We build coin-operated amusement machines and sell spare parts from a catalogue to arcades and small repair shops. We need a three-prong electric claw with straight prongs, our size 3.5, for prize crane machines; 3,000 a year.

1. It grabs at 48 V DC and carries a 0.3 kg prize at 24 V. It may draw 105 W at most.
2. Fully open, neighbouring tips stand at least 165 mm apart. The operator can reduce this to 110 mm or less, without tools.
3. The gap left between the closed tips can be set anywhere from touching to at least 40 mm, with one common hand tool.
4. It shuts within 0.3 s, and opens by itself when the current goes.
5. To clear the cabinet's glass and floor, it stays within a 270 mm circle when open and is never taller than 310 mm. The gantry's winch allows 1.1 kg for claw and cord.
6. It hangs on the gantry's knotted rope, 2 to 2.5 mm thick. The cabinet provides a fused driver with flyback diode, and a screw terminal on the gantry for two leads.
7. A game takes 30 s, with 1 s of grabbing and 7 s of carrying, all day, indoors at up to 35 °C. A driver that sticks on must not set the claw alight.
8. It should last 500,000 grabs. A repairer must be able to change a prong with hand tools.
9. Works cost: €60 or less. We are a small metalworking shop that also winds coils. We have €25,000 for all dedicated tooling, and one fitter assembles the claws at a bench.

## Design

**What the brief asks of the mechanism**

The prize weighs 0.3 × 9.81 = 2.9 N. The hardest moments are the start of closing, when any magnet is weakest, and an empty grab at 48 V, when nothing slows the prongs. I size the pull for the first and the prongs for the second.

**Swinging the tips from 190 mm apart to touching**

1. **The prongs hinge on a rising hub, and links hold them at the middle.** The hub pivots lie 20 mm from the centre line. Each arm is 47 mm to its middle pivot, and a 66 mm link runs from there to a collar on the barrel. The arm swings from 32° above level to 19° below. Each tip moves in by 106.3 mm for 41.85 mm of hub travel, a mean ratio of 2.54. At an estimated 40 N of pull, that gives 40 / (3 × 2.54) = 5.2 N per tip; just before the tips touch, the ratio is 3.4 and the plunger's spring takes 10.7 N, which leaves (40 − 10.7) / (3 × 3.4) = 2.9 N.
   - The alternative hinges the prongs on the barrel, with 20 mm inner arms. The stroke drops to 2 × 20 × sin 25.5° = 17.2 mm, but the ratio rises to 6.2. For the same 5.2 N at each tip the magnet would have to pull 3 × 5.2 × 6.2 = 97 N.

2. **The collar sets the closed gap.** It is a slit clamp on a plain barrel, with one M3 socket screw. At its lowest the tips meet just as the plunger lands; 8 mm higher they stay 48 mm apart. At 1 N m the screw pulls about 1 / (0.2 × 0.003) = 1,700 N.

3. **A notched disc sets the opening.** A horn on each arm meets a notch bottom at radius 18.5, 20, 21.5 or 23 mm, which gives spans of 190, 161, 129 and 93 mm. One turn of the disc sets all three prongs, where separate stop screws would need three matched adjustments and a tool. Keys on the hub, 0.3 mm high, lock the disc. With the claw held shut it lifts 0.5 mm and turns by hand, as long as the closed gap is under about 60 mm.

**Pulling over 42 mm, and letting go**

4. **A pull solenoid drives the hub directly.** A motor with a 10 mm lead screw would need about 850 rpm to shut in 0.3 s. It would also need end switches, and a screw that a weight of 1.2 N can drive backwards when the current fails. The plunger simply falls.

5. **The coil uses nearly the whole power allowance.** It has 2,420 turns of 0.425 mm wire and 23.7 Ω: 48 / 23.7 = 2.03 A, 97 W and 4,900 ampere-turns. With 2,270 turns it would have 22 Ω and pull only 2% harder, but draw 48² / (22 × 0.96) = 109 W at 10 °C. Plunger and pole have matching 20° cones, which spread the pull along the stroke. I estimate 14 N cold at the very start and 40 N near the end, to be tested.

6. **The flux runs in a closed steel can inside an aluminium barrel.** A steel barrel of this size would weigh about 225 g before its openings are cut. The aluminium one with a 1 mm steel shell weighs about 160 g. The can is also built and tested on the bench. Its upper plate rests on a step in the barrel, and the plate's three tapped lugs take the cap screws.

7. **Rubber ends the stroke.** An NBR stop, 8 mm long, can give 2.3 mm before the cones meet. A spring on the plunger's neck presses the disc down with (13.5 − 12.2) × 2.6 = 3.4 N. In the last 2.8 mm it bears on the housing and builds up to 10.7 N, which kicks the plunger off its stop.

8. **The plunger runs in a brass sleeve** with 0.3 mm of play. Even at its lowest, 35 mm of its full diameter is guided.

**Prongs that take an empty grab**

9. **The prongs are forged in 6061-T6.** The arm is flat, 3 × 8 mm, to run in a fork; the leg is Ø6.5 and the paddle 13.6 mm wide. As long as the tips don't strike each other, an empty grab bends the prong by an estimated 4.2 N m at the middle pivot, which is at most 4,200 / 27 = 156 MPa in the leg. Milled from plate, a prong of about 15 g would start as 75 × 137 × 14 mm, or 390 g. At 9,000 prongs a year and a €60 claw, the die is the better spend.
   - A boot of NBR, 1 mm thick, covers the last 17 mm of each paddle, edges and all. It grips the prize and takes the blow when tips meet. Its pocket is as wide as the tip all the way, so it slips on, and glue holds it. Its 0.7 g sits at the far end, and adds about 13% to the 3.7 N m of a bare prong.

10. **All nine pivots share one pin.** It is a Ø4 headed steel pin in Ø4.1 holes. Its screw seats on the pin's end and leaves 0.2 mm of play, so tightening it can't jam the fork.

**Heat and current**

11. Mean heat is (1 × 97 + 7 × 24) / 30 = 8.8 W. Air passes through holes in both end plates, along the coil and out through the cap; six upper vents cool the shell. I expect about 110 °C in the coil. A 150 °C thermal fuse under its tape covers a driver that sticks on.

12. The coil stands still, so no cable crosses a moving joint. The bought coiled cord has an oval strain relief, trapped between notches in barrel and cap, and ends in a keyed plug.

**How the main families are made**

- Barrel: drawn tube, skimmed, bored and milled. Rings: turned from tube, drilled and slit.
- Collar and hub: milled from plate. Links: turned, then milled.
- Flux plates, shell and stop disc: laser cut, so they need no dies. Most of the tooling money goes to the prong die, the cap's drawing tools, the bobbin mould and the pin's heading tools.
- Plunger, pole and flux bush: turned from steel bar.
- Bought: screws, lock washer, cord, plug, socket, thermal fuse, eyelet, winding wire and tape, and the tip boots, which need a small mould.

**Order at the bench**

1. Screw the rings to the collar, slide it onto the barrel and fit the clamp screw.
2. Wind, tape and solder the coil. Stack the can and fold the shell's tabs over both plates.
3. Lower the solenoid into the barrel from above, seat the cord and plug it in, then fit the cap and its three screws.
4. Fit washer, spring, disc and hub to the plunger, and push it in from below.
5. Glue the boots onto the prongs. Pin on the prongs and links, and set the collar.

To change a prong, undo two pins. A burnt coil or a blown thermal fuse means a new solenoid, because the can is folded shut.

**Check against the brief**

1. Payload and power: 105 W is met, in a cold room too. Wire 0.005 mm over size still leaves 23.7 × (0.425 / 0.43)² = 23.1 Ω at 20 °C, for at most 48² / (23.1 × 0.96) = 104 W at 10 °C. With the tips under the prize, the plunger needs an estimated 6 N, or 17 N on its stop with the spring; I estimate 23 N there at 24 V, hot. To be tested. **Expected miss:** with bare paddles, a prize too large for the tips to pass under asks about 8 N where 24 V gives 5 to 7 N. The friction of the rubber boots must bring the 8 N down to 4 N, to be tested with the largest prizes. If it doesn't, such a prize slips out unless the driver carries it at 48 V, and doing that in every game would nearly triple the coil's heat: 8 × 97 / 30 = 26 W. That would open the 150 °C fuse, and the brief asks for 24 V, so the paddles must then reach further under the prize or the coil get more copper.
2. Opening: met, 190 mm, down to 93 mm, by hand.
3. Closed gap: met, from touching to well over 40 mm, with one hex key.
4. Shutting in 0.3 s: to be tested; I expect about 0.22 s at 24 V, and less at 48 V. Standing on a hard floor with a hot coil, the claw may shut only as the rope takes its weight. Question to the buyer: can the winch start lifting as the grab begins? If not, the coil needs more pull at the start, and more copper; the winch leaves 1,100 − 1,000 = 100 g for it, and whether that is enough must still be checked. Opening without current: to be tested; the spring starts it, but after 2.8 mm only 1.2 N of weight opens the claw.
5. Size: met, about 240 mm across of the 270 allowed, and 277 mm at its tallest of 310. Mass: not shown yet; an estimated 1,000 g with cord is only 9% under the winch's 1,100 g, so the first claw must be weighed.
6. Rope: met. The eyelet's bore is 3 mm, with 14 mm of height for the knot. Supply: the cord brings two leads to the screw terminal, but their ends are drawn tinned. Solder creeps under a screw and the joint loosens, so they need crimped ferrules instead.
7. Duty and stuck driver: to be tested. The collar covers the three lower vents at low settings, so they help little.
8. Life: to be tested. I expect over a million grabs at normal settings. With the collar at its lowest, empty grabs at 48 V make the tips strike each other. Bare tips would put an estimated 210 MPa in the leg, and the boots' weight up to 210 × 1.13 = 237 MPa if their rubber softened nothing; prongs used that way may break too early, which stays open. The boots cover the tips' edges, which take this blow, and must soften it enough for 500,000 grabs, to be tested; else the leg has to be thicker. The pole stop sits in the coil's heat for 500,000 × 30 s = 4,200 hours, and NBR hardens above about 100 °C: its temperature must be measured, and if it is higher, the stop made of HNBR. Prong change: met, with a hex key, and pliers on the pin's 0.9 mm head.
9. Cost and tooling: not costed, so neither the €60 nor the €25,000 is shown; a priced parts list and toolmakers' quotes must come before release. The shared pin, forged prongs and laser-cut steel serve them.

**Slipping prizes and clashing tips**

The model that follows has the rubber boots, but neither their grip on the largest prizes nor the tips' blow has been tested. Both tests hold up its release, and so do the stuck driver's test, the costing and the buyer's answer about the winch.

design.py (build123d, millimetres) builds the pieces and their assembly, and ends with product, the parts list, where each made piece names the folder of its shop programs. Its other words: bodies: what moves as one, the first standing still; joins: how the copies of a body hold; joints: a tree, each at 0 in the pose drawn; after: joints that move first; holds_by: the pair that keeps a setting, or hand, or load; stops: copies that meet at the end of a range; loops: pins that close a linkage; followers: pushed along until they touch; springs: their two ends; cables: drawn only; order: each copy with the way it comes from, and how far; show: about six seconds of the product at work; stands: false if it is held, hung or bolted down; mounted: what a wall, door or bench holds; set: formed after fitting; part_of: the larger machine; in_place: wound, tied or threaded where it sits; carries: the load of its use; yearly: how many are made in a year; spec: the ratings, loads, sizes and flows of such a product; drives: what moves each axis; tools: tool points with their payload; tolerances: datums, sizes and fits that matter, by piece. Part 1 of 2:

FILE: design.py
"""Three-prong solenoid claw for a crane machine, size 3.5 with straight prongs."""
import functools
import math

from build123d import *


# Linkage, as the claw stands on its tips. Heights are above the floor, radii from the centre line.
PRONG_ANGLES = (90, 210, 330)
HUB_PIVOT_R, HUB_PIVOT_Z = 20, 117.34
LUG_PIVOT_R, LUG_PIVOT_Z = 40.5, 190.84
ARM_L, LINK_L = 47, 66
OPEN, TIPS_MEET = -14.5, 27.35  # lift of the plunger against the collar
COLLAR_DOWN = -8.05  # lowest setting of the collar

# Pivots
PIVOT_D, PIN_D, PIN_HEAD_D, PIN_HEAD_H = 4.1, 4, 5.5, 0.9
PIN_GRIP, PIN_PLAY = 7.2, 0.2  # the screw seats on the pin and leaves the fork free
PIN_TAP, PIN_DRILL = 4.8, 6.4
SMALL_M, SMALL_CORE, SMALL_CLEAR, SMALL_SEAT_D = 2.5, 2.05, 2.8, 5
PIVOT_SCREW_L, RING_SCREW_L = 4, 12
BLADE_T, FORK_GAP = 3, 3.3

# Barrel. Its own x points to a cap screw.
HOUSING_TURN = 42
BARREL_Z, BARREL_L, BARREL_D, BARREL_BORE = 151.34, 115.5, 51.35, 48
SEAT_D, SEAT_H = 49, 96.5  # the solenoid's upper plate stops on this shoulder
BARREL_EDGE, BREAK = 0.6, 0.3
VENT_W, VENT_L, VENT_H, VENT_COUNT = 11, 26.5, 83.5, 6
LOW_VENT_L, LOW_VENT_H, LOW_VENT_ANGLES = 26, 27, (30, 150, 270)  # under the collar and its lower ring
CAP_SCREW_ANGLES, CAP_SCREW_H, CAP_M, CAP_CORE, CAP_CLEAR, CAP_SCREW_L = (0, 120, 240), 108.8, 4, 3.3, 4.5, 8
TRUSS_D, TRUSS_H = 9.4, 2.5
CORD_ANGLE, NOTCH_W = 180, 8.5
NOTCH_OVAL = 1  # each notch runs this far past the cord's axis, for an oval neck that can't turn

# Cap
CAP_Z, CAP_BORE, CAP_T, CAP_H, CAP_BEND = 252.54, 51.7, 1.5, 16.3, 1.8
CAP_VENT_R, CAP_VENT_W, CAP_VENT_ARC, CAP_VENT_CORNER = 19, 5, 72, 1
EYELET_BORE, EYELET_RIM, EYELET_DOME, EYELET_T, EYELET_ROLL, EYELET_HOLE = 3, 6, 0.8, 0.2, 0.6, 3.5  # for a rope of 2 to 2.5
DISH_D, DISH_SLOPE = 7, 20  # sinks the eyelet flush with the cap

# Collar and rings. The collar's own x points to a lug.
COLLAR_TURN = 330
COLLAR_D, COLLAR_BORE, COLLAR_H = 60, 51.5, 24
BOSS_R, BOSS_W, BOSS_CORNER, RIB_R, LUG_H = 32.5, 15, 2.5, 34.5, 10
COLLAR_FILLET = 3.2  # inside corners as the cutter leaves them
EAR_ANGLE, EAR_R, EAR_W, EAR_CORNER, SLIT_W = 60, 36.5, 10.5, 1, 1.5
CLAMP_R, CLAMP_M, CLAMP_CORE, CLAMP_CLEAR, CLAMP_L = 33, 3, 2.5, 3.4, 10
CLAMP_SEAT_D = 6
RING_D, RING_BORE, RING_H, RING_SCREW_R = 63.5, 52, 8, 28.7
RING_TAP, RING_DRILL = 5.5, 7.5
# Both rings are slit in line with the collar, so that they close and open with it

# Link
FORK_D, SHANK_D, FORK_FLATS, FORK_END = 10, 6, 7.6, 4.5
TOP_FORK, TOP_FLAT, TOP_SLOT = 16, 10, 9.5  # from the upper pivot
LOW_FORK, LOW_FLAT, LOW_SLOT = 26.5, 12, 12.5  # from the lower pivot
SHANK_FILLET = 0.4

# Prong. Its own x runs from the hub pivot through the middle pivot.
PRONG_CORNERS = ((0, 0), (21.5, -3), (48.7, 4.5), (72.5, -74.5), (26, -127))
PRONG_BENDS = (25, 12, 45)  # crank, elbow, knee
ARM_DEPTH, LEG_D, LEG_NECK, FORGE_DRAFT = 8, 6.5, 2.5, 3
NECK_DEPTH, LEG_BLEND = 7.6, 8  # past the flats' shoulder, the arm's depth runs out into the round leg
# Sections of knee and paddle: share of the way from the knee's start to the tip, thickness, width, fullness
PADDLE = ((0, LEG_D, LEG_D, 2), (0.1, 6.4, 6.5, 2), (0.2, 6.1, 6.6, 2.1), (0.3, 5.3, 7.1, 2.5), (0.4, 4.2, 8.5, 3), (0.5, 3.3, 10.1, 3.5),
          (0.6, 3, 11.1, 3.8), (0.7, 2.9, 11.9, 4), (0.8, 2.8, 12.6, 4), (0.9, 2.7, 13.2, 4), (1, 2.6, 13.6, 4))
TIP_R = 7
BOOT_T = 1  # rubber round the paddle's end
ELBOW_D, ELBOW_FILLET = 10, 4.5  # the arm is deeper round the middle pivot, inside the link's fork
HORN_TOP, HORN_FOOT, HORN_STOCK, HORN_CORNER, HORN_FILLET = 3, 9.3, 1, 0.7, 2  # a horn on the arm stops the opening
NOSE_H, NOSE_R = 9.2, 0.5  # its round nose meets the bottom of every notch square, within the disc's thickness
THROAT_LEAN, THROAT_H, THROAT_R = 30, 5.5, 1.6  # the horn is hollowed under the nose, and never touches the disc's lower edge

# Hub and stop disc
HUB_H, HUB_R, HUB_W, HUB_FLANK, HUB_CORNER, HUB_SLOT_R = 16, 25, 8.6, 28, 1, 15
PILOT_D, PILOT_FIT = 9, 0.05
KEY_R, KEY_W, KEY_H = 23.7, 5.4, 0.3  # each fork's end stands up into a notch and locks the disc
HUB_PILOT_H, BOLT_M, BOLT_CORE, BOLT_CLEAR, BOLT_L, BOLT_SEAT_D, BOLT_SEAT_H = 3, 5, 4.2, 5.5, 16, 10, 7
LOCK_WASHER = (5.1, 8.8, 1.6)  # DIN 7980 M5
DISC_D, DISC_T, DISC_NOTCH_W, DISC_CORNER = 50, 1.5, 6, 0.8
DISC_HOLE, DISC_LIFT = 9.3, 0.5  # the plunger's neck lets the disc rise just clear of the keys
DISC_NOTCH_R = (18.5, 23, 21.5, 20)  # four openings, three times round

# Plunger and spring
PLUNGER_D, NECK_D, NECK_L = 13.9, 11.5, 17.5
PLUNGER_L, CONE_ANGLE, CONE_TIP_D, PLUNGER_TAP, PLUNGER_DRILL = 100.5, 20, 8.5, 12, 15
SPRING_D, SPRING_WIRE, SPRING_COILS = 15.2, 1.1, 2
SPRING_FREE = 13.5
WASHER_D, WASHER_HOLE, WASHER_T = 16, 11.8, 0.8

# Solenoid: a closed can that is built and tested on the bench, and hangs on the three cap screws
PLATE_T, PLATE_VENT_D, PLATE_VENT_R, PLATE_VENT_ANGLES = 2.5, 5, 15, (30, 90, 150, 210, 270, 330)
LOW_PLATE_D, LOW_PLATE_HOLE, TOP_PLATE_D, TOP_PLATE_HOLE = 47.5, 20, 48.8, 16
HANGER_R, HANGER_W, HANGER_H, HANGER_BEND, HANGER_CORNER, HANGER_ROOT = 23.9, 9, 16.5, 1.5, 2, 0.5  # three tapped lugs of the upper plate
PRESS = 0.04
STAKE, STAKE_STOCK = 0.7, 0.3  # the pole is staked into the plate's countersink, against the plunger's blow
SHELL_D, SHELL_T, SHELL_L, SEAM_W = 42, 1, 78, 0.2
TAB_ANGLES, TAB_ARC, TAB_FOLD, TAB_PLAY, TAB_SLOT_W = (60, 180, 300), 20, 2.3, 0.15, 2.5  # the shell's tabs pass through both plates and are folded over
SLEEVE_D, SLEEVE_T, SLEEVE_L, SLEEVE_FIT, SLEEVE_EDGE = 15, 0.4, 89.7, 0.15, 0.15
BUSH_D, BUSH_L, BUSH_FLANGE_D, BUSH_FLANGE_H, BUSH_LIP, BUSH_MOUTH = 19.6, 16, 23, 2.5, 1.2, 14.5
POLE_D, POLE_FLANGE_D, POLE_FLANGE_H, POLE_MOUTH_D, CONE_GAP, BLEED_D = 13.9, 19, 1.5, 12.8, 2.3, 2
STOP_D, STOP_BORE, STOP_L = 8.5, 2.5, 8
POCKET_D, STOP_SEAT_D, STOP_SEAT_H = 10, 9, 1  # the stop is centred at its foot, and has room to bulge
BOBBIN_D, BOBBIN_BORE, BOBBIN_FLANGE_D, BOBBIN_T, BOBBIN_FILLET, GATE_FLAT_R, MOULD_DRAFT = 18.4, 15.3, 36, 1.5, 0.7, 17.5, 0.6
POST_ANGLE, POST_R, POST_W, POST_DEPTH, POST_WALL, POST_CORNER, POST_PLAY = 270, 14, 8, 5.5, 1.5, 1, 0.25  # keys the bobbin and carries the socket
COIL_D, COIL_END_GAP, TAPE_T = 33.2, 0.4, 0.3
FUSE_W, FUSE_T, FUSE_L, FUSE_H, FUSE_PITCH = 6, 2.5, 6.5, 58, 3.6
BUFFER_D, BUFFER_T, BUFFER_SQUEEZE = 21.5, 3, 0.6  # presses the bobbin onto the bush
SOCKET_W, SOCKET_DEPTH, SOCKET_H, SOCKET_WALL, SOCKET_FLOOR = 7.4, 4.9, 5.9, 0.6, 1.3
CONTACT_PITCH, CONTACT_D, CONTACT_TAIL, PLUG_H, PLUG_PLAY, PLUG_KEY, PLUG_BARB = 2.5, 0.7, 3.5, 7.4, 0.05, 1.2, 0.4
CORE_D, LEAD_D = 1.6, 0.5

# Cord
CORD_D, HELIX_D, HELIX_GAP = 5, 21, 0.25
RELIEF_D, RELIEF_END_D, RELIEF_L, RELIEF_DROOP, RELIEF_NOSE = 10.4, 9.8, 26, 17, 3
RELIEF_FLANGE_D, RELIEF_FLANGE_T, RELIEF_NECK_D, RELIEF_INNER_R = 12.6, 1.6, 8.3, 23.5
RELIEF_PIN_D, RELIEF_PIN_AT, RELIEF_PIN_ANGLES = 1.2, (6, 15), (-10, 45)
CORD_LEAD = ((-48, -41, 247.3), (-55, -42, 242.2), (-64, -40, 230.9), (-73, -37, 218.6), (-81, -33, 208.2))
CORD_AXIS = ((-77, -27, 203), (-72, -27, 189), (-71, -26, 171), (-74, -25, 154), (-81, -23, 132), (-89, -22, 111), (-100, -22, 88),
             (-114, -24, 66), (-131, -27, 46), (-149, -30, 29), (-166, -31, 17), (-188, -31, 11.5), (-209, -42, 10.8), (-219, -65, 10.8))
CORD_TAIL = ((-219, -83, 5), (-209, -97, 3.3), (-190, -105, 3.3), (-165, -107, 3.3), (-140, -107, 3.3))
TAIL_SLEEVE_D, TAIL_SLEEVE_L, TAIL_NECK_L, TAIL_LEAD_L, TINNED_D, TINNED_L = 6.4, 30, 10, 35, 1, 12

# Worked out
LUG_ANGLES = [angle - PRONG_ANGLES[0] for angle in PRONG_ANGLES]  # on collar, rings and hub
CAP_D = CAP_BORE + 2 * CAP_T
CORD_Z = BARREL_Z + CAP_SCREW_H
COLLAR_Z = LUG_PIVOT_Z - COLLAR_H / 2
SHUT = TIPS_MEET + COLLAR_DOWN  # the plunger lands on its stop at every setting; at the lowest, the tips meet as it does
LOWEST, COLLAR_UP = OPEN + COLLAR_DOWN, SHUT - OPEN
HUB_Z, DISC_Z = HUB_PIVOT_Z - HUB_H / 2, HUB_PIVOT_Z + HUB_H / 2
PLUNGER_Z = DISC_Z - HUB_PILOT_H
PILOT_L = HUB_PILOT_H + DISC_T + DISC_LIFT
WASHER_Z = PLUNGER_Z + NECK_L - WASHER_T
SPRING_Z = DISC_Z + DISC_T
SPRING_L = WASHER_Z - SPRING_Z
TOP_PLATE_Z = BARREL_Z + SEAT_H
SHELL_Z = TOP_PLATE_Z - SHELL_L
LOW_PLATE_Z = SHELL_Z - PLATE_T
BOBBIN_Z = SHELL_Z + BUSH_FLANGE_H
BUSH_Z = BOBBIN_Z - BUSH_L
KICK = WASHER_Z + WASHER_T + SHUT - BUSH_Z  # how far the bush squeezes the spring as the claw shuts
BUFFER_Z = TOP_PLATE_Z - BUFFER_T + BUFFER_SQUEEZE
BOBBIN_L = BUFFER_Z - BOBBIN_Z
COIL_Z, COIL_L = BOBBIN_Z + BOBBIN_T + COIL_END_GAP, BOBBIN_L - 2 * (BOBBIN_T + COIL_END_GAP)
SOCKET_Z = TOP_PLATE_Z + PLATE_T
PLUG_Z = SOCKET_Z + SOCKET_FLOOR
STOP_Z = PLUNGER_Z + PLUNGER_L + SHUT
CONE_L, CONE_ENTRY, POLE_CONE_L = [(wide - narrow) / 2 / math.tan(math.radians(CONE_ANGLE))
                                   for wide, narrow in ((PLUNGER_D, CONE_TIP_D), (POLE_MOUTH_D, CONE_TIP_D), (POLE_MOUTH_D, POCKET_D))]
POLE_Z = STOP_Z + CONE_GAP - CONE_ENTRY
SEAM = math.degrees(SEAM_W / SHELL_D)  # half the gap
HANGER_FOOT = HANGER_R - PLATE_T - HANGER_BEND  # where the lugs' bends begin
PIN_L = PIN_GRIP + PIN_PLAY
HEEL = DISC_NOTCH_R[0] - HUB_PIVOT_R
LOW = (Align.CENTER, Align.CENTER, Align.MIN)
HIGH = (Align.CENTER, Align.CENTER, Align.MAX)


def arm_angle(lift):
    """Rise of the prong's arm, in degrees, with the plunger lifted so far."""
    out, up = LUG_PIVOT_R - HUB_PIVOT_R, LUG_PIVOT_Z - HUB_PIVOT_Z - lift
    reach = math.hypot(out, up)
    return math.degrees(math.atan2(up, out) - math.acos((ARM_L**2 + reach**2 - LINK_L**2) / (2 * ARM_L * reach)))


ARM_ANGLE = arm_angle(0)
MID_PIVOT_R = HUB_PIVOT_R + ARM_L * math.cos(math.radians(ARM_ANGLE))
MID_PIVOT_Z = HUB_PIVOT_Z + ARM_L * math.sin(math.radians(ARM_ANGLE))
LINK_ANGLE = math.degrees(math.asin((MID_PIVOT_R - LUG_PIVOT_R) / LINK_L))


def polar(r, angle, z=0):
    return r * math.cos(math.radians(angle)), r * math.sin(math.radians(angle)), z


def facing(angle, z=0, r=0):
    """An upright plane that looks outward at this angle; its y points up."""
    return Plane(polar(r, angle, z), x_dir=polar(1, angle + 90), z_dir=polar(1, angle))


def half_section(points):
    """The outline of a round piece, from (radius, height) corners."""
    with BuildSketch(Plane.XZ) as section:
        with BuildLine():
            Polyline(*points, close=True)
        make_face()
    return section.sketch


def drill_point(d):
    """Height of a 118 degree point."""
    return d / 2 / math.tan(math.radians(59))


def blind_thread(m, core, tapped, drilled):
    """The room of a blind tapped hole that runs from z = 0 down."""
    with BuildPart() as room:
        revolve(half_section([(0, 0), (m / 2, 0), (m / 2, -tapped), (core / 2, -tapped), (core / 2, -drilled), (0, -drilled - drill_point(core))]), Axis.Z)
    return room.part


def tube(outside, bore, length):
    with BuildPart() as ring:
        with BuildSketch():
            Circle(outside / 2)
            Circle(bore / 2, mode=Mode.SUBTRACT)
        extrude(amount=length)
    return ring.part


# ---------------------------------------------------------------- housing
def make_barrel():
    outside, bore, seat = BARREL_D / 2, BARREL_BORE / 2, SEAT_D / 2
    with BuildPart() as barrel:
        revolve(half_section([(bore + BREAK, 0), (outside - BARREL_EDGE, 0), (outside, BARREL_EDGE), (outside, BARREL_L - BARREL_EDGE), (outside - BARREL_EDGE, BARREL_L),
                              (seat + BREAK, BARREL_L), (seat, BARREL_L - BREAK), (seat, SEAT_H), (bore, SEAT_H), (bore, BREAK)]), Axis.Z)
        with BuildSketch(*[facing(k * 360 / VENT_COUNT, VENT_H) for k in range(VENT_COUNT)]):
            SlotOverall(VENT_L, VENT_W, rotation=90)
        extrude(amount=BARREL_D, mode=Mode.SUBTRACT)
        with BuildSketch(*[facing(angle, LOW_VENT_H, BARREL_D / 4) for angle in LOW_VENT_ANGLES]):
            SlotOverall(LOW_VENT_L, VENT_W)
        extrude(amount=BARREL_D, mode=Mode.SUBTRACT)
        with BuildSketch(*[facing(angle, CAP_SCREW_H) for angle in CAP_SCREW_ANGLES]):
            Circle(CAP_CLEAR / 2)
        extrude(amount=BARREL_D, mode=Mode.SUBTRACT)
        with BuildSketch(facing(CORD_ANGLE, CAP_SCREW_H)):
            SlotCenterPoint((0, NOTCH_W), (0, -NOTCH_OVAL), NOTCH_W)
        extrude(amount=BARREL_D, mode=Mode.SUBTRACT)
    return barrel.part


def cup(d, top, bend, dish):
    """A round body from z = 0 up, with a rounded top edge, and a dish whose floor has this diameter."""
    with BuildPart() as body:
        Cylinder(d / 2, top, align=LOW)
        fillet(body.edges().sort_by(Axis.Z)[-1], bend)
        with Locations((0, 0, top)):
            Cone(dish / 2, dish / 2 + EYELET_DOME / math.tan(math.radians(DISH_SLOPE)), EYELET_DOME, align=HIGH, mode=Mode.SUBTRACT)
    return body.part


def cap_outside(below=0):
    return cup(CAP_D, CAP_H + below, CAP_BEND + CAP_T, DISH_D)


def cap_inside(below=0):
    return cup(CAP_BORE, CAP_H - CAP_T + below, CAP_BEND, DISH_D + 2 * CAP_T * math.tan(math.radians(DISH_SLOPE / 2)))


def cap_vents():
    with BuildSketch() as vents:
        for angle in CAP_SCREW_ANGLES:
            with BuildLine(mode=Mode.PRIVATE) as middle:
                CenterArc((0, 0), CAP_VENT_R, angle - CAP_VENT_ARC / 2, CAP_VENT_ARC)
            trace(middle.line, CAP_VENT_W)
        fillet(vents.vertices(), CAP_VENT_CORNER)
    return vents.sketch


def make_cap():
    with BuildPart() as cap:
        add(cap_outside())
        add(cap_inside(), mode=Mode.SUBTRACT)
        with BuildSketch():
            Circle(EYELET_HOLE / 2)
            add(cap_vents())
        extrude(amount=CAP_H, mode=Mode.SUBTRACT)
        with BuildSketch(*[facing(angle, CORD_Z - CAP_Z) for angle in CAP_SCREW_ANGLES]):
            Circle(CAP_CLEAR / 2)
        extrude(amount=CAP_D, mode=Mode.SUBTRACT)
        with BuildSketch(facing(CORD_ANGLE, CORD_Z - CAP_Z)):
            SlotCenterPoint((0, -NOTCH_W), (0, NOTCH_OVAL), NOTCH_W)
        extrude(amount=CAP_D, mode=Mode.SUBTRACT)
    return cap.part


# ---------------------------------------------------------------- collar
def collar_outline():
    """Ring, three bosses with their fins, and the ears."""
    with BuildSketch() as outline:
        Circle(COLLAR_D / 2)
        with PolarLocations(BOSS_R / 2, len(PRONG_ANGLES)):
            RectangleRounded(BOSS_R, BOSS_W, BOSS_CORNER)
        with PolarLocations(EAR_R / 2, 1, EAR_ANGLE):
            RectangleRounded(EAR_R, EAR_W, EAR_CORNER)
        with PolarLocations(0, len(PRONG_ANGLES)):
            Rectangle(LUG_PIVOT_R + LUG_H / 2, BLADE_T, align=(Align.MIN, Align.CENTER))
        offset(amount=COLLAR_FILLET)  # out and back in rounds every inside corner for the cutter
        offset(amount=-COLLAR_FILLET)
    return outline.sketch


def make_collar():
    with BuildPart() as collar:
        extrude(collar_outline(), COLLAR_H)
        for angle in LUG_ANGLES:
            with BuildSketch(facing(angle - 90, COLLAR_H / 2)):  # each fin is cut back to a lug
                with Locations((RIB_R, 0)):
                    Rectangle(2 * LUG_H, 2 * COLLAR_H, align=(Align.MIN, Align.CENTER))
                SlotCenterPoint((0, 0), (LUG_PIVOT_R, 0), LUG_H, mode=Mode.SUBTRACT)
                with Locations((LUG_PIVOT_R, 0)):
                    Circle(PIVOT_D / 2)
            extrude(amount=BOSS_W / 2, both=True, mode=Mode.SUBTRACT)
        with Locations((0, 0, COLLAR_H / 2)):
            Cylinder(COLLAR_BORE / 2, COLLAR_H, mode=Mode.SUBTRACT)
        chamfer([e for e in collar.edges().filter_by(GeomType.CIRCLE) if abs(e.radius - COLLAR_BORE / 2) < 0.001 and e.length > COLLAR_BORE], BREAK)
        with Locations(*[Location(polar(RING_SCREW_R, angle, z), (flip, 0, 0)) for angle in LUG_ANGLES for z, flip in ((COLLAR_H, 0), (0, 180))]):
            add(blind_thread(SMALL_M, SMALL_CORE, RING_TAP, RING_DRILL), mode=Mode.SUBTRACT)
        with Locations(Plane(polar(CLAMP_R, EAR_ANGLE, COLLAR_H / 2), x_dir=polar(1, EAR_ANGLE), z_dir=polar(1, EAR_ANGLE + 90))):
            Box(2 * COLLAR_H, 2 * COLLAR_H, SLIT_W, mode=Mode.SUBTRACT)
            Cylinder(CLAMP_CLEAR / 2, EAR_W, align=LOW, mode=Mode.SUBTRACT)
            Cylinder(CLAMP_M / 2, EAR_W, align=HIGH, mode=Mode.SUBTRACT)
            with Locations((0, 0, EAR_W / 2 - BREAK)):
                Cylinder(CLAMP_SEAT_D / 2, EAR_W, align=LOW, mode=Mode.SUBTRACT)
    return collar.part


def make_ring():
    with BuildPart() as ring:
        add(tube(RING_D, RING_BORE, RING_H))
        circles = ring.edges().filter_by(GeomType.CIRCLE).group_by(SortBy.RADIUS)
        chamfer(circles[-1], BARREL_EDGE)
        chamfer(ring.edges().filter_by(GeomType.CIRCLE).group_by(SortBy.RADIUS)[0], BREAK)
        with PolarLocations(RING_SCREW_R, len(PRONG_ANGLES)):
            Hole(SMALL_CLEAR / 2)
        with PolarLocations(RING_D / 2, 1, EAR_ANGLE):
            Box(RING_D / 2, SLIT_W, RING_H, align=LOW, mode=Mode.SUBTRACT)
    return ring.part


# ---------------------------------------------------------------- linkage
def make_link():
    """Hangs from its upper pivot at the origin; the pins lie along y."""
    fork, shank, foot = FORK_D / 2, SHANK_D / 2, -LINK_L - FORK_END
    with BuildPart() as link:
        revolve(half_section([(0, FORK_END), (fork, FORK_END), (fork, BREAK - TOP_FORK), (fork - BREAK, -TOP_FORK), (shank, -TOP_FORK), (shank, LOW_FORK - LINK_L),
                              (fork - BREAK, LOW_FORK - LINK_L), (fork, LOW_FORK - LINK_L - BREAK), (fork, foot), (0, foot)]), Axis.Z)
        fillet([e for e in link.edges().filter_by(GeomType.CIRCLE) if abs(e.radius - shank) < 0.001], SHANK_FILLET)
        with BuildSketch(Plane.YZ):
            for pivot, way, slot, flat in ((0, 1, TOP_SLOT, TOP_FLAT), (-LINK_L, -1, LOW_SLOT, LOW_FLAT)):
                SlotCenterPoint((0, pivot), (0, pivot - way * (slot - FORK_GAP / 2)), FORK_GAP)
                with Locations(*[(side * (FORK_FLATS + fork) / 2, pivot) for side in (1, -1)]):
                    Rectangle(fork, 2 * flat)
        extrude(amount=FORK_D, both=True, mode=Mode.SUBTRACT)
        with BuildSketch(Plane.XZ):
            with Locations((0, -LINK_L / 2)):
                SlotOverall(LINK_L + 2 * FORK_END, FORK_D + BREAK, rotation=90)
            with Locations((0, 0), (0, -LINK_L)):
                Circle(PIVOT_D / 2, mode=Mode.SUBTRACT)
        extrude(amount=FORK_D, both=True, mode=Mode.INTERSECT)
        with BuildSketch(Plane.XZ.offset(FORK_FLATS / 2 - PIN_GRIP)):
            with Locations((0, 0), (0, -LINK_L)):
                Circle(SMALL_SEAT_D / 2)
        extrude(amount=-FORK_D, mode=Mode.SUBTRACT)
    return link.part


@functools.cache
def prong_line():
    """The prong's centre line in x and z: arm, crank, arm, elbow, leg, knee, paddle."""
    corners = [Vector(x, 0, z) for x, z in PRONG_CORNERS]
    edges, start = [], corners[0]
    for before, corner, after, radius in zip(corners, corners[1:], corners[2:], PRONG_BENDS):
        way_in, way_out = (corner - before).normalized(), (after - corner).normalized()
        tangent = radius * math.tan(math.radians(way_in.get_angle(way_out)) / 2)
        edges += [Edge.make_line(start, corner - way_in * tangent), Edge.make_tangent_arc(corner - way_in * tangent, way_in, corner + way_out * tangent)]
        start = corner + way_out * tangent
    return edges + [Edge.make_line(start, corners[-1])]


def across(point, way):
    """The plane square to the prong's centre line; its y lies along the pins."""
    return Plane(point, x_dir=Vector(0, 1, 0).cross(way), z_dir=way)


def paddle_section(plane, thick, wide, full):
    """A flattened round, whose faces lean from the middle by the forging's draft."""
    lean = math.tan(math.radians(FORGE_DRAFT)) * wide / 2 * (full - 2) / 2
    halves = []
    for side in (1, -1):
        points = []
        for k in range(11):
            turn = math.pi * (k - 0.45 * (full - 2) * math.sin(math.pi * k / 5)) / 10
            rise = abs(math.sin(turn)) ** (2 / full) if 0 < k < 10 else 0
            points.append(plane.from_local_coords(((thick / 2 - lean * rise) * math.copysign(abs(math.cos(turn)) ** (2 / full), math.cos(turn)), side * rise * wide / 2)))
        ways = [plane.x_dir * -lean + plane.y_dir * (way * side * wide / 2) for way in (1, -1)]
        halves.append(Edge.make_spline(points, [w.normalized() for w in ways], scale=False))
    return Face(Wire(halves))


def arm_section(plane):
    """The flat arm where it ends, with the forging's draft on its edges."""
    crown = ARM_DEPTH / 2 - BLADE_T / 2 * math.tan(math.radians(FORGE_DRAFT))
    half = [(ARM_DEPTH / 2, 0), (crown, BLADE_T / 2), (-crown, BLADE_T / 2)]
    return Face(Wire.make_polygon([plane.from_local_coords((side * x, side * y)) for side in (1, -1) for x, y in half]))


def leg_section(plane, depth):
    """A round or an oval, parted where the arm's corners run into it."""
    share = math.asin(BLADE_T / LEG_D) / math.pi
    spans = (0, share), (share, 1 - share), (1 - share, 1)
    return Face(Wire([half.trim(*span) for half in paddle_section(plane, depth, *PADDLE[0][2:]).edges() for span in spans]))


def arm_outline():
    """The flat arm with its eye, its elbow and the forged horn, as a sketch in x and y."""
    with BuildSketch(mode=Mode.PRIVATE) as horn:
        front, top = HEEL - HORN_STOCK, NOSE_H + NOSE_R + HORN_STOCK
        Polygon((front, 0), (HEEL + HORN_FOOT, 0), (HEEL + HORN_TOP, top), (front, top), align=None)
        fillet(horn.vertices().group_by(Axis.Y)[-1], HORN_CORNER)
    with BuildSketch() as arm:
        trace([Plane.XZ.to_local_coords(e) for e in prong_line()[:5]], ARM_DEPTH)
        Circle(ARM_DEPTH / 2)
        with Locations((ARM_L, 0)):
            Circle(ELBOW_D / 2)
        offset(amount=ELBOW_FILLET)
        offset(amount=-ELBOW_FILLET)
        add(horn.sketch, rotation=-arm_angle(OPEN))
        offset(amount=HORN_FILLET)
        offset(amount=-HORN_FILLET)
    return arm.sketch


def horn_cut():
    """What is milled off the horn, to leave its throat, nose and top; it stands as in the wide-open claw."""
    lean, top = math.radians(THROAT_LEAN), NOSE_H + NOSE_R
    apex = HEEL + NOSE_R - NOSE_R / math.tan(math.pi / 4 - lean / 2)
    behind, ahead, above = HEEL - ARM_DEPTH / 2, HEEL + 2 * HORN_TOP, top + 2 * HORN_STOCK
    with BuildSketch() as cut:
        Polygon((behind, THROAT_H), (apex + (top - THROAT_H) * math.tan(lean), THROAT_H), (apex, top), (ahead, top), (ahead, above), (behind, above), align=None)
        fillet(cut.vertices().group_by(Axis.Y)[0].sort_by(Axis.X)[-1], THROAT_R)
        fillet(cut.vertices().sort_by_distance((apex, top))[0], NOSE_R)
    return cut.sketch


def prong_forging(stock=0):
    """The prong without its holes and its nose; stock is left on both faces of the arm."""
    leg, knee, paddle = prong_line()[4:]
    lower = Wire([knee, paddle])
    start, down = leg @ 0, leg % 0
    with BuildPart() as prong:
        extrude(Plane.XZ * arm_outline(), BLADE_T / 2 + stock, both=True, taper=FORGE_DRAFT)
        with BuildSketch(Plane(start, x_dir=down, z_dir=down.cross(Vector(0, 1, 0)))):  # the arm ends square, and its stock with draft
            half = [(0, BLADE_T / 2), (-BLADE_T * math.tan(math.radians(FORGE_DRAFT)), BLADE_T / 2 + BLADE_T), (leg.length + BREAK, BLADE_T / 2 + BLADE_T)]
            Polygon(*[(x, -y) for x, y in half], *half[::-1], align=None)
        extrude(amount=ARM_DEPTH, both=True, mode=Mode.SUBTRACT)
        loft([arm_section(across(start, down)), leg_section(across(start + down * LEG_NECK, down), NECK_DEPTH),
              *[leg_section(across(point, down), LEG_D) for point in (start + down * LEG_BLEND, leg @ 1)]], ruled=True)
        loft([paddle_section(across(lower @ share, lower % share), *sizes) for share, *sizes in PADDLE])
        with BuildSketch(Plane(paddle @ 1, x_dir=paddle % 1, z_dir=(paddle % 1).cross(Vector(0, 1, 0)))):
            Rectangle(2 * TIP_R, 3 * TIP_R)
            with Locations((-TIP_R - BREAK, 0)):
                Circle(TIP_R, mode=Mode.SUBTRACT)
        extrude(amount=LEG_D, both=True, mode=Mode.SUBTRACT)
    return prong.part


def make_prong():
    with BuildPart() as prong:
        add(prong_forging())
        with BuildSketch(Plane.XZ):
            with Locations((0, 0), (ARM_L, 0)):
                Circle(PIVOT_D / 2)
            add(horn_cut(), rotation=-arm_angle(OPEN))
        extrude(amount=BLADE_T, both=True, mode=Mode.SUBTRACT)
    return prong.part


def paddle_end(rubber=0):
    """The paddle's end as a straight tongue of the tip's full width, bare or with so much rubber round it."""
    lower = Wire(prong_line()[-2:])
    tip, way = lower @ 1, lower % 1
    with BuildPart() as end:
        loft([paddle_section(across(lower @ share + way * rubber, way), thick + 2 * rubber, PADDLE[-1][2] + 2 * rubber, full)
              for share, thick, _, full in PADDLE[-3:]])
        with BuildSketch(Plane(tip, x_dir=way, z_dir=way.cross(Vector(0, 1, 0)))):
            Rectangle(2 * TIP_R, 3 * TIP_R)
            with Locations((-TIP_R - BREAK, 0)):
                Circle(TIP_R + rubber, mode=Mode.SUBTRACT)
        extrude(amount=LEG_D, both=True, mode=Mode.SUBTRACT)
    return end.part


def make_tip_boot():
    """It lies as on the prong. The pocket keeps the tip's width up to its mouth, so that the boot slips on."""
    with BuildPart() as boot:
        add(paddle_end(BOOT_T))
        add(paddle_end(), mode=Mode.SUBTRACT)
    return boot.part


def hub_outline():
    with BuildSketch() as outline:
        with PolarLocations(HUB_R / 2, len(PRONG_ANGLES)):
            Rectangle(HUB_R, HUB_W)
        fillet([v for v in outline.vertices() if math.hypot(v.X, v.Y) < HUB_W], HUB_FLANK)
        fillet([v for v in outline.vertices() if math.hypot(v.X, v.Y) > HUB_R], HUB_CORNER)
    return outline.sketch


def make_hub():
    with BuildPart() as hub:
        extrude(hub_outline(), HUB_H)
        with BuildSketch(Plane.XY.offset(HUB_H)):
            with PolarLocations(HUB_R / 2, len(PRONG_ANGLES)):
                Rectangle(HUB_R, KEY_W)
            Circle(KEY_R, mode=Mode.SUBTRACT)
        extrude(amount=KEY_H)
        with BuildSketch():
            with PolarLocations(HUB_SLOT_R, len(PRONG_ANGLES)):
                Rectangle(HUB_R, FORK_GAP, align=(Align.MIN, Align.CENTER))
        extrude(amount=HUB_H + KEY_H, mode=Mode.SUBTRACT)
        pilot, seat, clear = PILOT_D / 2, BOLT_SEAT_D / 2, BOLT_CLEAR / 2
        revolve(half_section([(0, 0), (seat, 0), (seat, BOLT_SEAT_H), (clear, BOLT_SEAT_H), (clear, HUB_H - HUB_PILOT_H), (pilot, HUB_H - HUB_PILOT_H),
                              (pilot, HUB_H - BREAK), (pilot + BREAK, HUB_H), (0, HUB_H)]), Axis.Z, mode=Mode.SUBTRACT)
        for angle in LUG_ANGLES:
            with Locations(Plane(polar(HUB_PIVOT_R, angle, HUB_H / 2), z_dir=polar(1, angle + 90))):
                Cylinder(PIVOT_D / 2, 2 * HUB_W, mode=Mode.SUBTRACT)
                with Locations((0, 0, PIN_GRIP - HUB_W / 2)):
                    Cylinder(SMALL_SEAT_D / 2, HUB_W, align=LOW, mode=Mode.SUBTRACT)
    return hub.part


def disc_outline():
    notches = DISC_NOTCH_R * len(PRONG_ANGLES)
    with BuildSketch() as outline:
        Circle(DISC_D / 2)
        for k, bottom in enumerate(notches):
            with PolarLocations(bottom, 1, k * 360 / len(notches)):
                Rectangle(DISC_D, DISC_NOTCH_W, align=(Align.MIN, Align.CENTER), mode=Mode.SUBTRACT)
        fillet(outline.vertices(), DISC_CORNER)
    return outline.sketch


def make_stop_disc():
    with BuildPart() as disc:
        extrude(disc_outline(), DISC_T)
        Hole(DISC_HOLE / 2)
    return disc.part


def pin_profile():
    return [(0, -PIN_HEAD_H), (PIN_HEAD_D / 2 - BREAK, -PIN_HEAD_H), (PIN_HEAD_D / 2, BREAK - PIN_HEAD_H), (PIN_HEAD_D / 2, 0), (PIN_D / 2, 0),
            (PIN_D / 2, PIN_L - BREAK), (PIN_D / 2 - BREAK, PIN_L), (0, PIN_L)]


def make_pivot_pin():
    """Its head bears at z = 0; the tapped shank points up."""
    with BuildPart() as pin:
        revolve(half_section(pin_profile()), Axis.Z)
        with Locations((0, 0, PIN_L)):
            add(blind_thread(SMALL_M, SMALL_CORE, PIN_TAP, PIN_DRILL), mode=Mode.SUBTRACT)
    return pin.part


# ---------------------------------------------------------------- solenoid
def make_plunger():
    body, neck, pilot = PLUNGER_D / 2, NECK_D / 2, (PILOT_D - PILOT_FIT) / 2
    with BuildPart() as plunger:
        revolve(half_section([(0, 0), (pilot - BARREL_EDGE, 0), (pilot, BARREL_EDGE), (pilot, PILOT_L), (neck, PILOT_L), (neck, NECK_L), (body, NECK_L),
                              (body, PLUNGER_L - CONE_L), (CONE_TIP_D / 2, PLUNGER_L), (0, PLUNGER_L)]), Axis.Z)
        add(blind_thread(BOLT_M, BOLT_CORE, PLUNGER_TAP, PLUNGER_DRILL), rotation=(180, 0, 0), mode=Mode.SUBTRACT)
    return plunger.part


def pole_levels():
    """Heights on the pole: the seats of the stop and of the plate, the flange and the top."""
    seat = TOP_PLATE_Z - POLE_Z
    return STOP_Z + STOP_L - POLE_Z, seat, seat + PLATE_T, seat + PLATE_T + POLE_FLANGE_H


def pole_shoulder(staked):
    """Radii and heights of the shoulder under the plate, as turned or as staked."""
    seat, spigot = pole_levels()[1], (TOP_PLATE_HOLE + PRESS) / 2
    if staked:
        return [(POLE_D / 2, seat), (spigot + STAKE, seat), (spigot, seat + STAKE)]
    return [(POLE_D / 2, seat - STAKE_STOCK), (spigot - BREAK, seat - STAKE_STOCK), (spigot, seat - STAKE_STOCK + BREAK)]


def make_pole(staked=True):
    """The small bore lets the air out."""
    floor, _, flange, top = pole_levels()
    body, spigot = POLE_D / 2, (TOP_PLATE_HOLE + PRESS) / 2
    with BuildPart() as pole:
        revolve(half_section([(POLE_MOUTH_D / 2, 0), (body - BREAK, 0), (body, BREAK), *pole_shoulder(staked), (spigot, flange), (POLE_FLANGE_D / 2, flange),
                              (POLE_FLANGE_D / 2, top), (BLEED_D / 2, top), (BLEED_D / 2, floor), (STOP_SEAT_D / 2, floor), (STOP_SEAT_D / 2, floor - STOP_SEAT_H),
                              (POCKET_D / 2, floor - STOP_SEAT_H), (POCKET_D / 2, POLE_CONE_L)]), Axis.Z)
    return pole.part


def make_pole_stop():
    """Hard rubber: it takes the closing blow, and the plunger never sticks to the pole."""
    return tube(STOP_D, STOP_BORE, STOP_L)


def bush_outside():
    """Radii and heights from the nose up: the nose, the ramp to the plate's seat, and the flange."""
    nose, spigot, flange = BUSH_D / 2, (LOW_PLATE_HOLE + PRESS) / 2, BUSH_L - BUSH_FLANGE_H
    return [(nose - BREAK, 0), (nose, BREAK), (nose, flange - PLATE_T - BARREL_EDGE), (spigot, flange - PLATE_T), (spigot, flange), (BUSH_FLANGE_D / 2, flange), (BUSH_FLANGE_D / 2, BUSH_L)]


def make_flux_bush():
    seat = (SLEEVE_D + SLEEVE_FIT) / 2
    with BuildPart() as bush:
        revolve(half_section([(BUSH_MOUTH / 2, 0), *bush_outside(), (seat + BREAK, BUSH_L), (seat, BUSH_L - BREAK), (seat, BUSH_LIP), (BUSH_MOUTH / 2, BUSH_LIP)]), Axis.Z)
    return bush.part


def tab_slots():
    """Their outer walls centre the shell and keep its seam shut."""
    middle = SHELL_D / 2 + TAB_PLAY - TAB_SLOT_W / 2
    arc = TAB_ARC + 2 * math.degrees(2 * TAB_PLAY / middle)
    with BuildSketch() as slots:
        for angle in TAB_ANGLES:
            with BuildLine(mode=Mode.PRIVATE) as line:
                CenterArc((0, 0), middle, angle - arc / 2, arc)
            trace(line.line, TAB_SLOT_W)
    return slots.sketch


def make_flux_plate():
    with BuildPart() as plate:
        with BuildSketch():
            Circle(LOW_PLATE_D / 2)
            Circle(LOW_PLATE_HOLE / 2, mode=Mode.SUBTRACT)
            with Locations(*[polar(PLATE_VENT_R, angle) for angle in PLATE_VENT_ANGLES]):
                Circle(PLATE_VENT_D / 2, mode=Mode.SUBTRACT)
            add(tab_slots(), mode=Mode.SUBTRACT)
        extrude(amount=PLATE_T)
    return plate.part


def post_outline(play=0):
    with BuildSketch() as post:
        with PolarLocations(POST_R, 1, POST_ANGLE):
            RectangleRounded(POST_DEPTH + 2 * play, POST_W + 2 * play, POST_CORNER + play)
    return post.sketch


def upper_plate_outline(reach):
    """A disc with three flats, from which the lugs stand out so far."""
    with BuildSketch() as outline:
        Circle(TOP_PLATE_D / 2)
        with PolarLocations(HANGER_FOOT - HANGER_ROOT, len(CAP_SCREW_ANGLES)):
            Rectangle(TOP_PLATE_D, TOP_PLATE_D, align=(Align.MIN, Align.CENTER), mode=Mode.SUBTRACT)
        with PolarLocations(reach / 2, len(CAP_SCREW_ANGLES)):
            Rectangle(reach, HANGER_W)
    return outline.sketch


def make_upper_flux_plate():
    with BuildPart() as plate:
        with BuildSketch():
            add(upper_plate_outline(HANGER_FOOT))
            Circle(TOP_PLATE_HOLE / 2, mode=Mode.SUBTRACT)
            with Locations(*[polar(PLATE_VENT_R, angle) for angle in PLATE_VENT_ANGLES if angle != POST_ANGLE]):
                Circle(PLATE_VENT_D / 2, mode=Mode.SUBTRACT)
            add(post_outline(POST_PLAY), mode=Mode.SUBTRACT)
            add(tab_slots(), mode=Mode.SUBTRACT)
        extrude(amount=PLATE_T)
        chamfer([e for e in plate.edges().group_by(Axis.Z)[0].filter_by(GeomType.CIRCLE) if abs(e.radius - TOP_PLATE_HOLE / 2) < 0.001], STAKE)
        for angle in CAP_SCREW_ANGLES:
            with BuildSketch(facing(angle - 90)):
                with Locations((HANGER_FOOT, PLATE_T + HANGER_BEND)):
                    Circle(PLATE_T + HANGER_BEND)
                    Circle(HANGER_BEND, mode=Mode.SUBTRACT)
                    Rectangle(HANGER_H, HANGER_H, align=(Align.MIN, Align.MAX), mode=Mode.INTERSECT)
            extrude(amount=HANGER_W / 2, both=True)
            with BuildSketch(facing(angle, PLATE_T + HANGER_BEND, HANGER_R)) as lug:
                Rectangle(HANGER_W, HANGER_H - PLATE_T - HANGER_BEND, align=(Align.CENTER, Align.MIN))
                fillet(lug.vertices().group_by(Axis.Y)[-1], HANGER_CORNER)
                with Locations((0, CAP_SCREW_H - SEAT_H - PLATE_T - HANGER_BEND)):
                    Circle(CAP_M / 2, mode=Mode.SUBTRACT)
            extrude(amount=-PLATE_T)
    return plate.part


def tab_length():
    """Of a straight tab, with the metal for its fold."""
    return PLATE_T + SHELL_T * math.pi / 4 + TAB_FOLD * (SHELL_D + TAB_FOLD) / (SHELL_D - SHELL_T)


def tab_spans():
    """Where each tab begins and ends, in degrees from the shell's seam; the seam runs through the middle of one."""
    middles = [angle - TAB_ANGLES[0] for angle in TAB_ANGLES] + [360]
    return [(max(middle - TAB_ARC / 2, SEAM), min(middle + TAB_ARC / 2, 360 - SEAM)) for middle in middles]


def make_flux_shell(folded=True):
    """Rolled from sheet, with its seam at +x."""
    outside, inside, past = SHELL_D / 2, SHELL_D / 2 - SHELL_T, PLATE_T + SHELL_T if folded else tab_length()
    with BuildPart() as shell:
        with BuildSketch(facing(SEAM - 90)):
            with Locations((inside, 0)):
                Rectangle(SHELL_T, SHELL_L, align=Align.MIN)
        revolve(axis=Axis.Z, revolution_arc=360 - 2 * SEAM)
        for start, end in tab_spans():
            with BuildSketch(facing(start - 90, SHELL_L / 2)) as tabs:
                with Locations((inside, 0)):
                    Rectangle(SHELL_T, SHELL_L + 2 * past, align=(Align.MIN, Align.CENTER))
                if folded:
                    with Locations(*[(outside + TAB_FOLD / 2, side * (SHELL_L / 2 + past - SHELL_T / 2)) for side in (1, -1)]):
                        Rectangle(TAB_FOLD, SHELL_T)
                    fillet(tabs.vertices().group_by(Axis.X)[0], SHELL_T)
            revolve(axis=Axis.Z, revolution_arc=end - start)
    return shell.part


def make_guide_sleeve():
    with BuildPart() as sleeve:
        add(tube(SLEEVE_D, SLEEVE_D - 2 * SLEEVE_T, SLEEVE_L))
        chamfer(sleeve.edges().filter_by(GeomType.CIRCLE), SLEEVE_EDGE)
    return sleeve.part


def bobbin_body():
    """The spool without its bore and its post."""
    slope, rim = math.tan(math.radians(MOULD_DRAFT)), BOBBIN_FLANGE_D / 2
    with BuildPart() as spool:
        Cylinder(rim, BOBBIN_L, align=LOW)
        with BuildSketch(Plane.YZ):  # the flanges thin toward the two side cores
            thin = BOBBIN_T - slope * (rim + 1)
            Polygon((0, BOBBIN_T), (rim + 1, thin), (rim + 1, BOBBIN_L - thin), (0, BOBBIN_L - BOBBIN_T), (-rim - 1, BOBBIN_L - thin), (-rim - 1, thin), align=None)
        extrude(amount=rim + 1, both=True, mode=Mode.SUBTRACT)
        split(bisect_by=Plane.XZ.offset(-GATE_FLAT_R))  # a flat for the gate's stub
        with BuildSketch(Plane.XZ):  # the tube runs into the flanges with a fillet
            Rectangle(COIL_D / 2, BOBBIN_L, align=Align.MIN)
            with Locations((BOBBIN_D / 2, thin)):
                RectangleRounded(rim, BOBBIN_L - 2 * thin, BOBBIN_FILLET, align=Align.MIN, mode=Mode.SUBTRACT)
        revolve(axis=Axis.Z)
    return spool.part


def make_bobbin():
    slope, middle = math.tan(math.radians(MOULD_DRAFT)), BOBBIN_L / 2
    with BuildPart() as bobbin:
        add(bobbin_body())
        with BuildSketch(Plane.XY.offset(BOBBIN_L)):
            add(post_outline())
        with BuildSketch(Plane.XY.offset(BOBBIN_L + SOCKET_Z - BUFFER_Z)):
            add(post_outline(-slope * (SOCKET_Z - BUFFER_Z)))
        loft()
        for rise in (0, 2 * POST_DEPTH):  # the leads come up through the flange, inside the post
            with BuildSketch(Plane.XY.offset(BOBBIN_L - 2 * BOBBIN_T + rise)):
                with PolarLocations(POST_R - POST_DEPTH / 2 + POST_WALL - slope * rise, 1, POST_ANGLE):
                    Rectangle(2 * POST_DEPTH, POST_W - 2 * (POST_WALL - slope * rise), align=(Align.MIN, Align.CENTER))
        loft(mode=Mode.SUBTRACT)
        mouth = BOBBIN_BORE / 2 + slope * middle
        revolve(half_section([(0, 0), (mouth, 0), (BOBBIN_BORE / 2, middle), (mouth, BOBBIN_L), (0, BOBBIN_L)]), Axis.Z, mode=Mode.SUBTRACT)
    return bobbin.part


def make_winding():
    return tube(COIL_D, BOBBIN_D, COIL_L)


def make_coil_tape():
    """It also binds the thermal fuse to the winding."""
    with BuildPart() as tape:
        Cylinder(COIL_D / 2 + TAPE_T, COIL_L, align=LOW)
        with Locations(facing(POST_ANGLE, FUSE_H)):
            Box(FUSE_W + 2 * TAPE_T, FUSE_L + 2 * TAPE_T, COIL_D / 2 + FUSE_T + TAPE_T, align=LOW)
            Box(FUSE_W, FUSE_L, COIL_D / 2 + FUSE_T, align=LOW, mode=Mode.SUBTRACT)
        Cylinder(COIL_D / 2, COIL_L, align=LOW, mode=Mode.SUBTRACT)
        with Locations(*[polar(COIL_D / 2 + FUSE_T / 2, POST_ANGLE, FUSE_H + FUSE_L / 2)]):  # open where the leads leave
            Box(FUSE_PITCH + 2 * LEAD_D, 2 * LEAD_D, 2 * TAPE_T, align=LOW, mode=Mode.SUBTRACT)
    return tape.part


def make_buffer():
    return tube(BUFFER_D, SLEEVE_D, BUFFER_T)


def make_spring():
    return tube(SPRING_D, SPRING_D - 2 * SPRING_WIRE, SPRING_L)


def make_anti_stick_washer():
    return tube(WASHER_D, WASHER_HOLE, WASHER_T)


# ---------------------------------------------------------------- bought parts
def socket_screw(m, length, head_d, head_h, key, button):
    """ISO 7380 with a button head, else ISO 4762."""
    with BuildPart() as screw:
        with BuildSketch(Plane.XZ):
            with BuildLine():
                rim, crown = (0.15 * head_h, 0.4 * head_d / 2) if button else (0.9 * head_h, 0.45 * head_d)
                side = Polyline((crown, head_h), (0, head_h), (0, -length), (0.38 * m, -length), (m / 2, 0.12 * m - length), (m / 2, 0), (head_d / 2, 0), (head_d / 2, rim))
                RadiusArc(side @ 0, side @ 1, 0.55 * head_d if button else 0.1 * head_h)
            make_face()
        revolve(axis=Axis.Z)
        with BuildSketch(Plane.XY.offset(head_h)):
            RegularPolygon(key / 2, 6, major_radius=False)
        extrude(amount=-0.6 * head_h, mode=Mode.SUBTRACT)
    return screw.part


def make_pivot_screw():
    return socket_screw(SMALL_M, PIVOT_SCREW_L, 4.7, 1.4, 1.5, True)


def make_ring_screw():
    return socket_screw(SMALL_M, RING_SCREW_L, 4.7, 1.4, 1.5, True)


def make_adjuster_screw():
    return socket_screw(CLAMP_M, CLAMP_L, 5.5, 3, 2.5, False)


def make_hub_bolt():
    return socket_screw(BOLT_M, BOLT_L, 8.5, 5, 4, False)


def make_cap_screw():
    """JIS B 1111 truss head with a cross recess."""
    with BuildPart() as screw:
        with BuildSketch(Plane.XZ):
            with BuildLine():
                side = Polyline((0, TRUSS_H), (0, -CAP_SCREW_L), (CAP_CORE / 2, -CAP_SCREW_L), (CAP_M / 2, BREAK - CAP_SCREW_L), (CAP_M / 2, 0), (TRUSS_D / 2, 0), (TRUSS_D / 2, BREAK))
                TangentArc(side @ 0, side @ 1, tangent=(1, 0))
            make_face()
        revolve(axis=Axis.Z)
        with BuildSketch(Plane.XZ, Plane.YZ):
            Polygon((-0.6, BREAK), (0.6, BREAK), (2.4, TRUSS_H), (-2.4, TRUSS_H), align=None)
        extrude(amount=0.5, both=True, mode=Mode.SUBTRACT)
    return screw.part


def make_lock_washer():
    bore, outside, thick = LOCK_WASHER
    with BuildPart() as washer:
        add(tube(outside, bore, thick))
        with Locations(Location((outside / 2, 0, thick / 2), (30, 0, 0))):
            Box(outside / 2, BREAK, 4 * thick, mode=Mode.SUBTRACT)
    return washer.part


def make_rope_eyelet():
    """As set: the domed flange seats at z = 0, and the tube's end is rolled over under the cap."""
    bore, wide = EYELET_BORE / 2, (EYELET_RIM - EYELET_BORE) / 4
    with BuildPart() as eyelet:
        with BuildSketch(Plane.XZ):
            with Locations((bore + wide, 0)):
                Ellipse(wide, EYELET_DOME)
            with Locations((bore + EYELET_ROLL, -CAP_T)):
                Circle(EYELET_ROLL)
            with Locations((bore + EYELET_T, 0)):
                Rectangle(EYELET_RIM, CAP_T, align=(Align.MIN, Align.MAX), mode=Mode.SUBTRACT)
            with Locations((bore, 0)):
                Rectangle(EYELET_T, CAP_T, align=(Align.MIN, Align.MAX))
        revolve(axis=Axis.Z)
    return eyelet.part


def make_thermal_fuse():
    """With the bed of silicone that joins it to the winding; z points away from the coil's axis."""
    with BuildPart() as fuse:
        Box(FUSE_W, FUSE_L, COIL_D / 2 + FUSE_T, align=LOW)
        Cylinder(COIL_D / 2, FUSE_L, rotation=(90, 0, 0), mode=Mode.SUBTRACT)
    return fuse.part

def make_coil_socket():
    """A shroud with two pins along y, a keyway at -x and a window for the plug's barb at +x."""
    with BuildPart() as socket:
        Box(SOCKET_DEPTH, SOCKET_W, SOCKET_H, align=LOW)
        with BuildSketch(Plane.XY.offset(SOCKET_FLOOR)):
            Rectangle(SOCKET_DEPTH - 2 * SOCKET_WALL, SOCKET_W - 2 * SOCKET_WALL)
            Rectangle(SOCKET_DEPTH, PLUG_KEY + 2 * PLUG_PLAY, align=(Align.MAX, Align.CENTER))
        extrude(amount=SOCKET_H, mode=Mode.SUBTRACT)
        with Locations((0, 0, SOCKET_FLOOR)):
            Box(SOCKET_DEPTH, CONTACT_PITCH + 2 * PLUG_PLAY, 2 * PLUG_KEY, align=(Align.MIN, Align.CENTER, Align.MIN), mode=Mode.SUBTRACT)
        with Locations((0, 0, -CONTACT_TAIL)):
            with GridLocations(0, CONTACT_PITCH, 1, 2):
                Cylinder(CONTACT_D / 2, CONTACT_TAIL + SOCKET_H - SOCKET_FLOOR, align=LOW)
    return socket.part


def make_cord_plug():
    deep, wide = [size - 2 * (SOCKET_WALL + PLUG_PLAY) for size in (SOCKET_DEPTH, SOCKET_W)]
    with BuildPart() as plug:
        with BuildSketch():
            Rectangle(deep, wide)
            Rectangle(SOCKET_DEPTH / 2, PLUG_KEY, align=(Align.MAX, Align.CENTER))
        extrude(amount=PLUG_H)
        with BuildSketch(Plane.XZ):
            Polygon((deep / 2, 0), (deep / 2 + PLUG_BARB, 2 * PLUG_KEY - PLUG_BARB), (deep / 2 + PLUG_BARB, 2 * PLUG_KEY), (deep / 2, 2 * PLUG_KEY), align=None)
        extrude(amount=CONTACT_PITCH / 2, both=True)
        with GridLocations(0, CONTACT_PITCH, 1, 2):
            Cylinder(CONTACT_D / 2, SOCKET_H - SOCKET_FLOOR, align=LOW, mode=Mode.SUBTRACT)
    return plug.part


RELIEF_ROOT_R = CAP_D / 2 + 0.1 + RELIEF_FLANGE_T
RELIEF_BODY = Plane((RELIEF_ROOT_R, 0, 0), x_dir=(0, 1, 0), z_dir=Vector(1, 0, 0).rotate(Axis.Y, RELIEF_DROOP))


def make_strain_relief():
    """Moulded on the cord; x points out from the barrel's centre line."""
    with BuildPart() as relief:
        with Locations(Plane.YZ.offset(RELIEF_INNER_R)):
            Cylinder(RELIEF_FLANGE_D / 2, RELIEF_FLANGE_T, align=HIGH)
        with BuildSketch(Plane.YZ.offset(RELIEF_INNER_R)):
            SlotCenterToCenter(2 * NOTCH_OVAL, RELIEF_NECK_D, rotation=90)
        extrude(amount=RELIEF_ROOT_R - RELIEF_INNER_R)
        with Locations(Plane.YZ.offset(RELIEF_ROOT_R)):
            Cylinder(RELIEF_FLANGE_D / 2, RELIEF_FLANGE_T, align=HIGH)
        fillet(relief.edges().sort_by(Axis.X)[-1], BARREL_EDGE)
        with BuildPart(mode=Mode.PRIVATE) as body:
            revolve(half_section([(0, -RELIEF_FLANGE_T), (RELIEF_D / 2, -RELIEF_FLANGE_T), (RELIEF_END_D / 2, RELIEF_L - BARREL_EDGE), (RELIEF_END_D / 2 - BARREL_EDGE, RELIEF_L),
                                  (CORD_D / 2 + BARREL_EDGE, RELIEF_L), (CORD_D / 2 + BREAK, RELIEF_L + RELIEF_NOSE), (CORD_D / 2, RELIEF_L + RELIEF_NOSE),
                                  (CORD_D / 2, RELIEF_FLANGE_T), (0, RELIEF_FLANGE_T)]), Axis.Z)
            with Locations(*[facing(angle, z, RELIEF_D / 2) for z in RELIEF_PIN_AT for angle in RELIEF_PIN_ANGLES]):
                Cylinder(RELIEF_PIN_D / 2, CORD_D, mode=Mode.SUBTRACT)
        add(split(RELIEF_BODY * body.part, Plane.YZ.offset(RELIEF_ROOT_R - RELIEF_FLANGE_T / 2), mode=Mode.PRIVATE))
    return relief.part


RELIEF_AT = Location((0, 0, CORD_Z), (0, 0, HOUSING_TURN + CORD_ANGLE))
TAIL_WAY = (Vector(CORD_TAIL[-1]) - Vector(CORD_TAIL[-2])).normalized()
CORD_END = Vector(CORD_TAIL[-1]) + TAIL_WAY * (TAIL_SLEEVE_L + TAIL_NECK_L)


def make_coiled_cord():
    nose = Plane(RELIEF_AT * RELIEF_BODY.offset(RELIEF_L + RELIEF_NOSE).location)
    axis, radius, steps = Edge.make_spline([Vector(p) for p in CORD_AXIS]), (HELIX_D - CORD_D) / 2, 8
    length, along, out, turns = axis.length, 0, Vector(-1, 0, 0), []
    while along < length - CORD_D or len(turns) % steps:
        share = min(along / length, 0.99)
        way = axis % share
        out = (out - way * out.dot(way)).normalized()
        turns.append(axis @ share + way * (along - share * length) + out.rotate(Axis((0, 0, 0), way), 360 * len(turns) / steps) * radius)
        curvature = (axis % (share + 0.01) - way).length / (0.01 * length)
        along += (CORD_D + HELIX_GAP) / (1 - radius * curvature) / steps
    with BuildPart() as cord:
        with BuildLine() as path:
            Spline(nose.origin, *CORD_LEAD, *turns, *CORD_TAIL, tangents=(nose.z_dir, TAIL_WAY), tangent_scalars=(1, 1))
        with BuildSketch(nose):
            Circle(CORD_D / 2)
        line = path.edge()
        count = len(turns) // steps
        sweep(path=Wire([line.trim(k / count, (k + 1) / count) for k in range(count)]))
        with Locations(nose):
            Cylinder(CORD_D / 2, RELIEF_L + RELIEF_NOSE - RELIEF_FLANGE_T, align=HIGH)
        with Locations(Plane(CORD_END, z_dir=TAIL_WAY)):
            Cylinder(CORD_D / 2, TAIL_NECK_L, align=HIGH)
            with Locations((0, 0, -TAIL_NECK_L)):
                Cylinder(TAIL_SLEEVE_D / 2, TAIL_SLEEVE_L + BREAK, align=HIGH)
    return cord.part


# ---------------------------------------------------------------- places
def housing(z):
    return Location((0, 0, z), (0, 0, HOUSING_TURN))


def post(z):
    return Location(polar(POST_R, HOUSING_TURN + POST_ANGLE, z), (0, 0, HOUSING_TURN + POST_ANGLE))


def clamp(z):
    return Location((0, 0, z), (0, 0, COLLAR_TURN))


# Hub, middle and lug pivots: radius, height and the width of the fork. Each pin's z is its axis, toward the screw.
PIVOTS = ((HUB_PIVOT_R, HUB_PIVOT_Z, HUB_W), (MID_PIVOT_R, MID_PIVOT_Z, FORK_FLATS), (LUG_PIVOT_R, LUG_PIVOT_Z, FORK_FLATS))
PINS = [Plane(polar(r, angle, z), z_dir=polar(1, angle + 90)).offset(-wide / 2) for r, z, wide in PIVOTS for angle in PRONG_ANGLES]
CLAMP_AT = Plane(polar(CLAMP_R, COLLAR_TURN + EAR_ANGLE, LUG_PIVOT_Z), z_dir=polar(1, COLLAR_TURN + EAR_ANGLE + 90)).offset(EAR_W / 2 - BREAK)

if __name__ == "__main__":
    ring, ring_screw, link, prong, boot = make_ring(), make_ring_screw(), make_link(), make_prong(), make_tip_boot()
    pin, pivot_screw, cap_screw = make_pivot_pin(), make_pivot_screw(), make_cap_screw()
